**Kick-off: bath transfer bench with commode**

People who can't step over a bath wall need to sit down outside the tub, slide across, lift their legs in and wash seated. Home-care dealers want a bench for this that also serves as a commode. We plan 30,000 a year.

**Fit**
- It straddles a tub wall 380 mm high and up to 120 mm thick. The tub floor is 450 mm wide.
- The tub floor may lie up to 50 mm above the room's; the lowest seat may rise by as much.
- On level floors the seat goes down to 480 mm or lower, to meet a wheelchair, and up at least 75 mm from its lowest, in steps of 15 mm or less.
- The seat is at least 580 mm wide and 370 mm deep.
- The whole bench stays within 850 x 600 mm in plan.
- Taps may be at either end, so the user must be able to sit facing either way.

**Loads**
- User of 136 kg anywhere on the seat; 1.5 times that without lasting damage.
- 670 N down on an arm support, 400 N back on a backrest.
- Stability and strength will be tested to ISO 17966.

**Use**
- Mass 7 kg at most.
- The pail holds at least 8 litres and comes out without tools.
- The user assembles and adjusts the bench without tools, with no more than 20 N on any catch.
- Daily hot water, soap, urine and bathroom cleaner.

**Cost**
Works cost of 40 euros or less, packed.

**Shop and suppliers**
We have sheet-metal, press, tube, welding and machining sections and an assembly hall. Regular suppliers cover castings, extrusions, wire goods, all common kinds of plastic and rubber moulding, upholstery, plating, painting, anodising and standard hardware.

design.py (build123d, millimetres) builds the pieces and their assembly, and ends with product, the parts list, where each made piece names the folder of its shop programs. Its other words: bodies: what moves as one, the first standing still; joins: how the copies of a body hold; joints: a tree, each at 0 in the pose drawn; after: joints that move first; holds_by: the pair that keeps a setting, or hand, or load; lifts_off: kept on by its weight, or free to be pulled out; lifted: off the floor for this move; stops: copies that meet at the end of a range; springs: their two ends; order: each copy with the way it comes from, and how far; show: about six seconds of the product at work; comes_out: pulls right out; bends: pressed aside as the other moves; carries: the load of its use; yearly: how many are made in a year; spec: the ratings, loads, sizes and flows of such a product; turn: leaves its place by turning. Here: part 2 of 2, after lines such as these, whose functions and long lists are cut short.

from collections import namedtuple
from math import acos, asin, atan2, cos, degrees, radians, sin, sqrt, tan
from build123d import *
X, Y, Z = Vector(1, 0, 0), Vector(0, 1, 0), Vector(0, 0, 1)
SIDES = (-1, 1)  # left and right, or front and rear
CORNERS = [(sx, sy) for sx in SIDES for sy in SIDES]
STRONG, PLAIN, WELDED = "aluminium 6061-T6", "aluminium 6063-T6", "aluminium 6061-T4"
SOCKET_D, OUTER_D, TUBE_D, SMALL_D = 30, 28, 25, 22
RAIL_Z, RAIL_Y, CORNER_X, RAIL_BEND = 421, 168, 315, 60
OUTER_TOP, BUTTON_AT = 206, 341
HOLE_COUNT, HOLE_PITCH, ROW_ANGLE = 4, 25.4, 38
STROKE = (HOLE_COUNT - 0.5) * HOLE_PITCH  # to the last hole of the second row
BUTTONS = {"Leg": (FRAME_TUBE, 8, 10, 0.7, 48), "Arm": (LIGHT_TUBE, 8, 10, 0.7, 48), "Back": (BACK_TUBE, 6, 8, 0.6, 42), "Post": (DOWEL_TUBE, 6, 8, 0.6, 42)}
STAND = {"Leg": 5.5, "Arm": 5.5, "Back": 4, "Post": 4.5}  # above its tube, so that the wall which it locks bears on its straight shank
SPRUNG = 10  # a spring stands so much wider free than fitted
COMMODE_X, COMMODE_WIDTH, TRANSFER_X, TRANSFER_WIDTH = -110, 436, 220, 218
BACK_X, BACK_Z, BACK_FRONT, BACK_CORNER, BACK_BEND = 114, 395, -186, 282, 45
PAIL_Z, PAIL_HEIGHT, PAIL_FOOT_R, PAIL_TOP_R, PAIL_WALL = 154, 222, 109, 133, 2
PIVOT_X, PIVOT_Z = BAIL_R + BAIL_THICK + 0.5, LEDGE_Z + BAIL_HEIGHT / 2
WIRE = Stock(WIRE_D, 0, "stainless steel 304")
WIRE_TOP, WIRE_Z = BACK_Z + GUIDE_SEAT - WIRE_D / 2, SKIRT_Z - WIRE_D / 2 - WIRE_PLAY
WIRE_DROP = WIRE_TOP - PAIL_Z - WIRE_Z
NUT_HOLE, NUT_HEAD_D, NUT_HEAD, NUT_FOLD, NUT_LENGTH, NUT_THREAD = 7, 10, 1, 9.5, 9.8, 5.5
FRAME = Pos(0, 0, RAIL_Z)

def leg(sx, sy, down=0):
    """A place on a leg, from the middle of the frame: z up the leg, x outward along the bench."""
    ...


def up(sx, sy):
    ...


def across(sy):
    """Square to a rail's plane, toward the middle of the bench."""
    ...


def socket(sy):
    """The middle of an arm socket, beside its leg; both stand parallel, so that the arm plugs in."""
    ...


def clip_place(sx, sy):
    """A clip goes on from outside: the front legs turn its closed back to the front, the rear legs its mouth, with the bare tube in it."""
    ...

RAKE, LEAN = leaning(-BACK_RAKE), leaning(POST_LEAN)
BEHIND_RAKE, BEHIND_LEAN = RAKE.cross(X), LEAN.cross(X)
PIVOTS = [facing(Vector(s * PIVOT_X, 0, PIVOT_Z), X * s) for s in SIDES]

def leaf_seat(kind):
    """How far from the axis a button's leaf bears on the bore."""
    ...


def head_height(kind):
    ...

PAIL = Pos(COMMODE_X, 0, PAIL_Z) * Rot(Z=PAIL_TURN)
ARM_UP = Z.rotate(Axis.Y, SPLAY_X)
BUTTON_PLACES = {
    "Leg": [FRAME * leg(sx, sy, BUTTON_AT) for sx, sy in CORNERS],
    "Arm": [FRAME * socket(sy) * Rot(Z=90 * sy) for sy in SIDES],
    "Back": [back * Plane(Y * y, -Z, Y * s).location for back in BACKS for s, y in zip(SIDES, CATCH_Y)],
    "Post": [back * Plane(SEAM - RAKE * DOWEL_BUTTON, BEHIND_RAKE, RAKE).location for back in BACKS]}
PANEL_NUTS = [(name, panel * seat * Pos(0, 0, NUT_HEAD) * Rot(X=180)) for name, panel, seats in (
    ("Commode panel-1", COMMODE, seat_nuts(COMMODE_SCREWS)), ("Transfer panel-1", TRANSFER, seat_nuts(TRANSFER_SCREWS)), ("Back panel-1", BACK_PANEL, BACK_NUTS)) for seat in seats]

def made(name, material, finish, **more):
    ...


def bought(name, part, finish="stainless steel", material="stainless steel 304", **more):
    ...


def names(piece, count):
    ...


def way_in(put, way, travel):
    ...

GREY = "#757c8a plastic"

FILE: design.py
PIECES = [
    *(made(name, STRONG, "anodised aluminium") for name in ("Front rail", "Rear rail", "Leg spigot", "Inner leg", "Back tube", "Back post", "Post dowel")),
    *(made(name, WELDED, "anodised aluminium") for name in ("Cross brace", "Leg sleeve", "Arm socket")),
    *(made(name, PLAIN, "anodised aluminium") for name in ("End brace", "Arm", "Outer leg")),
    *(made(name, "HDPE", "white plastic") for name in ("Commode panel", "Transfer panel", "Back panel")),
    *(made(name, "PP", "#dcdae6 plastic") for name in ("Pail", "Lid", "Bail")),
    *(made(name, "PP", GREY) for name in ("Upper collar", "Lower collar")),
    *(made(name, WIRE.material, "stainless steel", flexible=True) for name in ("Left wire", "Right wire")),
    made("Clip pin", "stainless steel 304", "stainless steel"),
    made("Pin clip", "acetal (POM)", "#aeadb0 plastic"),
    made("Back guide", "PA6-GF30", "#aeadb0 plastic"),
    made("Foot", "rubber EPDM", "#3c404c rubber"),
    *(bought(f"{kind} {part}", f"tube snap button {d} mm, single, head {head_height(kind):.1f} high, free opening {2 * leaf_seat(kind) + SPRUNG:.0f}, for tube {stock.d} x {stock.wall}, spring leaf {leaf} thick",
             *made_of, flexible=part == "spring")
      for kind, (stock, d, _, leaf, _) in BUTTONS.items() for part, made_of in (("button", ("brass", "brass")), ("spring", ("stainless steel", "stainless spring steel 301")))),
    *(bought(f"{kind} plug", f"ribbed tube end plug for tube dia. {d} x 1-2.5", GREY, "polyethylene") for kind, d in (("Brace", TUBE_D), ("Arm", TUBE_D), ("Back", SMALL_D))),
    bought("Rivet nut", "blind rivet nut M5, flat head, sheet 0.5-3, stainless", set=True,
           threads=[{"male": False, "d": 5, "pitch": 0.8, "from": [0, 0, NUT_THREAD - NUT_LENGTH], "to": [0, 0, -NUT_LENGTH]}]),
    *(bought(name, "blind rivet 4.8 x 10, dome, stainless body and mandrel, grip 4 to 6", set=True) for name in ("Post rivet", "Spigot rivet")),
    bought("Sleeve rivet", "blind rivet 4.8 x 12, dome, stainless body and mandrel, grip 6 to 8", set=True),
    bought("Bail screw", "TAPPING 3.5x9.5"), bought("Bail washer", "large washer ISO7093 M3.5, 11 x 0.8"),
    bought("Socket bolt", "ISO7380 M6x40"), bought("Brace bolt", "ISO7380 M6x60"),
    bought("Washer", "ISO7089 M6"), bought("Lock nut", "ISO7040 M6"), bought("Foot washer", "ISO7089 M14"),
    bought("Hook washer", "heavy washer DIN 7349 M5, 15 x 2"),
    bought("Seat screw", "ISO7045 M5x40"), bought("Guide screw", "ISO7045 M5x40"), bought("Hook screw", "ISO7045 M5x45"), bought("Back screw", "ISO7045 M5x35"),
]


def push(kind, k, past=0.2):
    """The thumb's move that sinks a snap button past the outside of its tube."""
    return Plane(BUTTON_PLACES[kind][k - 1]).x_dir * -(STAND[kind] + past)

def button_in(kind, k, way, travel):
    return {"put": [f"{kind} button-{k}", f"{kind} spring-{k}"], "path": [push(kind, k, BUTTONS[kind][0].wall + 0.3), way * travel]}


def held_in(kind, *ks):
    return {"aside": {f"{kind} button-{k}": push(kind, k) for k in ks}}


def pressed(kind, *ks):
    return {f"press {kind} {k}": push(kind, k).length for k in ks}


def leg_steps(k, sx, sy):
    axis, out = up(sx, sy), -Plane(clip_place(sx, sy)).x_dir
    return [
        {"group": f"leg {k}", "steps": [
            {"put": [f"Inner leg-{k}"]}, way_in(f"Upper collar-{k}", axis, 25), button_in("Leg", k, -axis, 75),
            {"group": f"extension {k}", "steps": [{"put": [f"Outer leg-{k}"]}, way_in(f"Lower collar-{k}", axis, 25), way_in(f"Foot washer-{k}", -axis, 10), way_in(f"Foot-{k}", -axis, 45)]},
            way_in(f"@extension {k}", -axis, 170) | held_in("Leg", k)]},
        way_in(f"@leg {k}", -axis, 125),
        {"group": f"clip {k}", "steps": [{"put": [f"Clip pin-{k}"]}, way_in(f"Pin clip-{k}", out, 45)]},
        way_in(f"@clip {k}", out, 35)]


def nuts_of(panel):
    return [f"Rivet nut-{k}" for k, (name, _) in enumerate(PANEL_NUTS, 1) if name == panel]


def back_steps(k):
    first, second = 2 * k - 1, 2 * k
    return [
        {"group": f"back tube {k}", "steps": [
            {"put": [f"Back tube-{k}"]}, button_in("Back", second, -Y, 420), button_in("Back", first, -Y, 360), way_in(f"Back plug-{first}", -Y, 20)]},
        {"group": f"post {k}", "steps": [
            {"put": [f"Post dowel-{k}"]}, way_in(f"Back post-{k}", RAKE, 45), way_in([f"Post rivet-{first}", f"Post rivet-{second}"], BEHIND_RAKE, 15),
            button_in("Post", k, -RAKE, 60), way_in(f"Back plug-{second}", LEAN, 20)]},
        way_in(f"@post {k}", BEHIND_LEAN, 30), way_in([f"Back screw-{first}", f"Back screw-{second}"], BEHIND_LEAN, 45),
        way_in(f"@back tube {k}", -RAKE, 65) | held_in("Post", k)]


LEGS, ENDS, RAILS = list(enumerate(CORNERS, 1)), list(enumerate(SIDES, 1)), {-1: "Front rail-1", 1: "Rear rail-1"}
SNAPS = [(kind, k, place, {"Leg": "frame", "Arm": "arm"}.get(kind, "backrest")) for kind, places in BUTTON_PLACES.items() for k, place in enumerate(places, 1)]
PAIL_OUT, BACK_OUT, ARM_OUT = 360, 380, 80
FRAME_STEPS = [
    {"put": ["Cross brace-1"]},
    *(step for k, sy in ENDS for step in (way_in(f"Leg sleeve-{k}", -across(sy), 30), way_in(f"Arm socket-{k}", -X, 30))),
    *(step for k, sy in ENDS for step in (
        {"group": f"rail {k}", "steps": [{"put": [RAILS[sy]]}, way_in(f"Leg spigot-{k + 2}", -up(1, sy), 110), way_in(f"Spigot rivet-{k}", across(sy), 20)]},
        way_in(f"@rail {k}", up(-1, sy), 100), way_in(f"Leg spigot-{k}", -up(-1, sy), 110), way_in([f"Socket bolt-{k}", f"Sleeve rivet-{k}"], -across(sy), 70))),
    {"group": "end brace", "steps": [{"put": ["End brace-1"]}, *(way_in(f"Brace plug-{k}", -up(1, sy), 20) for k, sy in ENDS)]},
    way_in("@end brace", X, 40),
    *(step for k, sy in ENDS for step in (
        way_in([f"Brace bolt-{2 * k - 1}", f"Brace bolt-{2 * k}"], -across(sy), 70),
        *({"put": [f"{piece}-{n}" for n in ns], "path": [across(sy) * 15, X * sx * 80]} for piece in ("Washer", "Lock nut") for sx, ns in ((-1, [k]), (1, [2 * k + 1, 2 * k + 2]))))),
    *(step for panel in ("Commode panel", "Transfer panel") for step in (
        {"group": panel.lower(), "steps": [{"put": [f"{panel}-1"]}, way_in(nuts_of(f"{panel}-1"), -Z, 30)]}, way_in(f"@{panel.lower()}", Z, 30))),
    way_in(names("Back guide", 4), -Z, 20), way_in(names("Seat screw", 4) + names("Guide screw", 4), -Z, 50),
    way_in(["Left wire-1", "Right wire-1"], -Z, 40), way_in(names("Hook washer", 4), -Z, 20), way_in(names("Hook screw", 4), -Z, 55),
    *(step for k, corner in LEGS for step in leg_steps(k, *corner))]

product = {
    "name": "Bath transfer bench with commode pail",
    "yearly": 30000,
    "pieces": {name: piece for entry in PIECES for name, piece in entry.items()},
    "bodies": {
        "frame": ["Front rail-1", "Rear rail-1"],
        **{f"leg {k}": [f"{piece}-{k}" for piece in ("Outer leg", "Lower collar", "Foot washer", "Foot")] for k, _ in LEGS},
        "arm": ["Arm-1", *names("Arm plug", 2), *names("Arm spring", 2)],
        "backrest": ["Back panel-1", *nuts_of("Back panel-1"), *(c for piece in ("Back tube", "Back post", "Post dowel", "Post spring") for c in names(piece, 2)),
                     *(c for piece in ("Post rivet", "Back spring", "Back plug", "Back screw") for c in names(piece, 4))],
        **{f"{kind} button {k}": [f"{kind} button-{k}"] for kind, k, _, _ in SNAPS},
        "pail": ["Pail-1", *names("Bail washer", 2), *names("Bail screw", 2)], "lid": ["Lid-1"], "bail": ["Bail-1"]},
    "joins": [
        # A foot is stretched over its tube, and blind rivets and rivet nuts swell behind the wall
        *([f"{a}-{k}", f"{b}-{k}", how] for k, _ in LEGS for a, b, how in (
            ("Upper collar", "Inner leg", "snap"), ("Lower collar", "Outer leg", "snap"), ("Foot", "Outer leg", "press"),
            ("Pin clip", "Clip pin", "overmould"), ("Pin clip", "Inner leg", "snap"))),
        *([f"Rivet nut-{k}", panel, "stake"] for k, (panel, _) in enumerate(PANEL_NUTS, 1)),
        # Cross brace, leg sleeves and arm sockets are TIG welded in T4, in a jig; the weldment is then aged to T6 (8 hours at 177 C, with the bent tubes)
        *(join for k, _ in ENDS for join in (
            [f"Leg sleeve-{k}", "Cross brace-1", "weld"], [f"Arm socket-{k}", f"Leg sleeve-{k}", "weld"],
            [f"Sleeve rivet-{k}", f"Leg spigot-{k}", "stake"], [f"Spigot rivet-{k}", f"Leg spigot-{k + 2}", "stake"],
            [f"Brace plug-{k}", "End brace-1", "press"], [f"Arm plug-{k}", "Arm-1", "press"],
            [f"Back plug-{2 * k - 1}", f"Back tube-{k}", "press"], [f"Back plug-{2 * k}", f"Back post-{k}", "press"],
            [f"Post rivet-{2 * k - 1}", f"Post dowel-{k}", "stake"], [f"Post rivet-{2 * k}", f"Post dowel-{k}", "stake"]))],
    "bends": [["Left wire-1", "Pail-1"], ["Right wire-1", "Pail-1"]],
    "springs": [{"copy": f"{kind} spring-{k}", "from": [on, (place * Pos(-leaf_seat(kind), 0)).position], "to": [f"{kind} button {k}", (place * Pos(leaf_seat(kind), 0)).position]}
                for kind, k, place, on in SNAPS],
    "joints": [
        *({"name": f"height {k}", "type": "turn-slide", "on": "frame", "moves": f"leg {k}", "at": (FRAME * leg(sx, sy, BUTTON_AT)).position, "axis": -up(sx, sy),
           "range": {"slide": [0, STROKE], "turn": [-ROW_ANGLE, 0]}, "after": pressed("Leg", k), "holds_by": [f"Leg button-{k}", f"Outer leg-{k}"], "comes_out": True, "lifted": True} for k, (sx, sy) in LEGS),
        {"name": "arm", "type": "slide", "on": "frame", "moves": "arm", "at": (FRAME * socket(-1)).position, "axis": ARM_UP, "range": [0, ARM_OUT],
         "after": pressed("Arm", 1, 2), "holds_by": ["Arm button-1", "Arm socket-1"], "comes_out": True},
        {"name": "back", "type": "slide", "on": "frame", "moves": "backrest", "at": [COMMODE_X, RAIL_Y, BACK_Z], "axis": Y, "range": [0, BACK_OUT],
         "after": pressed("Back", 1, 3), "holds_by": ["Back button-1", "Back guide-2"], "comes_out": True},
        {"name": "draw", "type": "slide", "on": "frame", "moves": "pail", "at": [COMMODE_X, 0, WIRE_TOP - WIRE_DROP], "axis": -Y, "range": [0, PAIL_OUT],
         "holds_by": ["Left wire-1", "Pail-1"], "comes_out": True, "lifts_off": True},
        {"name": "lid", "type": "slide", "on": "pail", "moves": "lid", "at": [COMMODE_X, 0, PAIL_Z + PAIL_HEIGHT], "axis": Z, "range": [0, 80], "after": {"draw": PAIL_OUT}, "comes_out": True, "lifts_off": True},
        {"name": "bail", "type": "hinge", "on": "pail", "moves": "bail", "at": [COMMODE_X, 0, PAIL_Z + PIVOT_Z], "axis": -Plane(PAIL).x_dir, "range": [0, 180], "after": {"draw": PAIL_OUT}, "holds_by": "hand"},
        *({"name": f"press {kind} {k}", "type": "slide", "on": on, "moves": f"{kind} button {k}", "at": place.position, "axis": push(kind, k).normalized(), "range": [0, push(kind, k).length]}
          for kind, k, place, on in SNAPS)],
    "stops": [{"joint": "bail", "at": angle, "between": ["Bail-1", "Pail-1"]} for angle in (0, 180)],

    "order": [
        {"group": "frame", "steps": FRAME_STEPS},
        # Arm and backrest plug in with their buttons held down
        {"group": "bench", "steps": [
            {"put": ["Arm-1"]}, *(step for k, _ in ENDS for step in (button_in("Arm", k, -ARM_UP, 90), way_in(f"Arm plug-{k}", -ARM_UP, 20))),
            way_in("@frame", -ARM_UP, ARM_OUT) | held_in("Arm", 1, 2)]},
        {"put": ["Back panel-1"]}, way_in(nuts_of("Back panel-1"), BEHIND_LEAN, 25), *back_steps(1), *back_steps(2),
        way_in("@bench", -Y, 400) | held_in("Back", 1, 3),
        # The bail is sprung open by 14 and let go over its trunnions
        {"group": "pail", "steps": [{"put": ["Pail-1"]}, way_in("Bail-1", Z, 30), *(way_in(f"Bail {piece}-{k}", Plane(PAIL * pivot).z_dir, 15) for k, pivot in enumerate(PIVOTS, 1) for piece in ("washer", "screw")), way_in("Lid-1", Z, 20)]},
        way_in("@pail", -Y, 380)],
    "show": [
        {"move": {"draw": PAIL_OUT}, "seconds": 1}, {"move": {"lid": 60}, "seconds": 0.4}, {"move": {"lid": 0}, "seconds": 0.3},
        {"move": {"bail": 90}, "seconds": 0.4}, {"move": {"bail": 0}, "seconds": 0.3},
        {"move": {"draw": 0}, "seconds": 0.8},
        {"move": pressed("Arm", 1, 2), "seconds": 0.2}, {"move": {"arm": ARM_OUT}, "seconds": 0.5}, {"move": {"arm": 0}, "seconds": 0.5},
        {"move": dict.fromkeys(pressed("Arm", 1, 2), 0), "seconds": 0.2},
        {"move": pressed("Leg", 1, 2, 3, 4), "seconds": 0.3}, {"move": {f"height {k}.slide": STROKE - HOLE_PITCH / 2 for k, _ in LEGS}, "seconds": 1},
        {"move": dict.fromkeys(pressed("Leg", 1, 2, 3, 4), 0), "seconds": 0.3}],
    "carries": [{"on": ["Commode panel-1"], "newtons": 1335}],
    "spec": {"grams": 5400, "loads": [
        {"on": "Transfer panel-1", "newtons": 1335, "way": -Z}, {"on": "Arm-1", "newtons": 670, "way": -Z},
        {"on": "Back panel-1", "newtons": 400, "way": Y}, {"on": "Pail-1", "newtons": 90, "way": -Z}]},
}
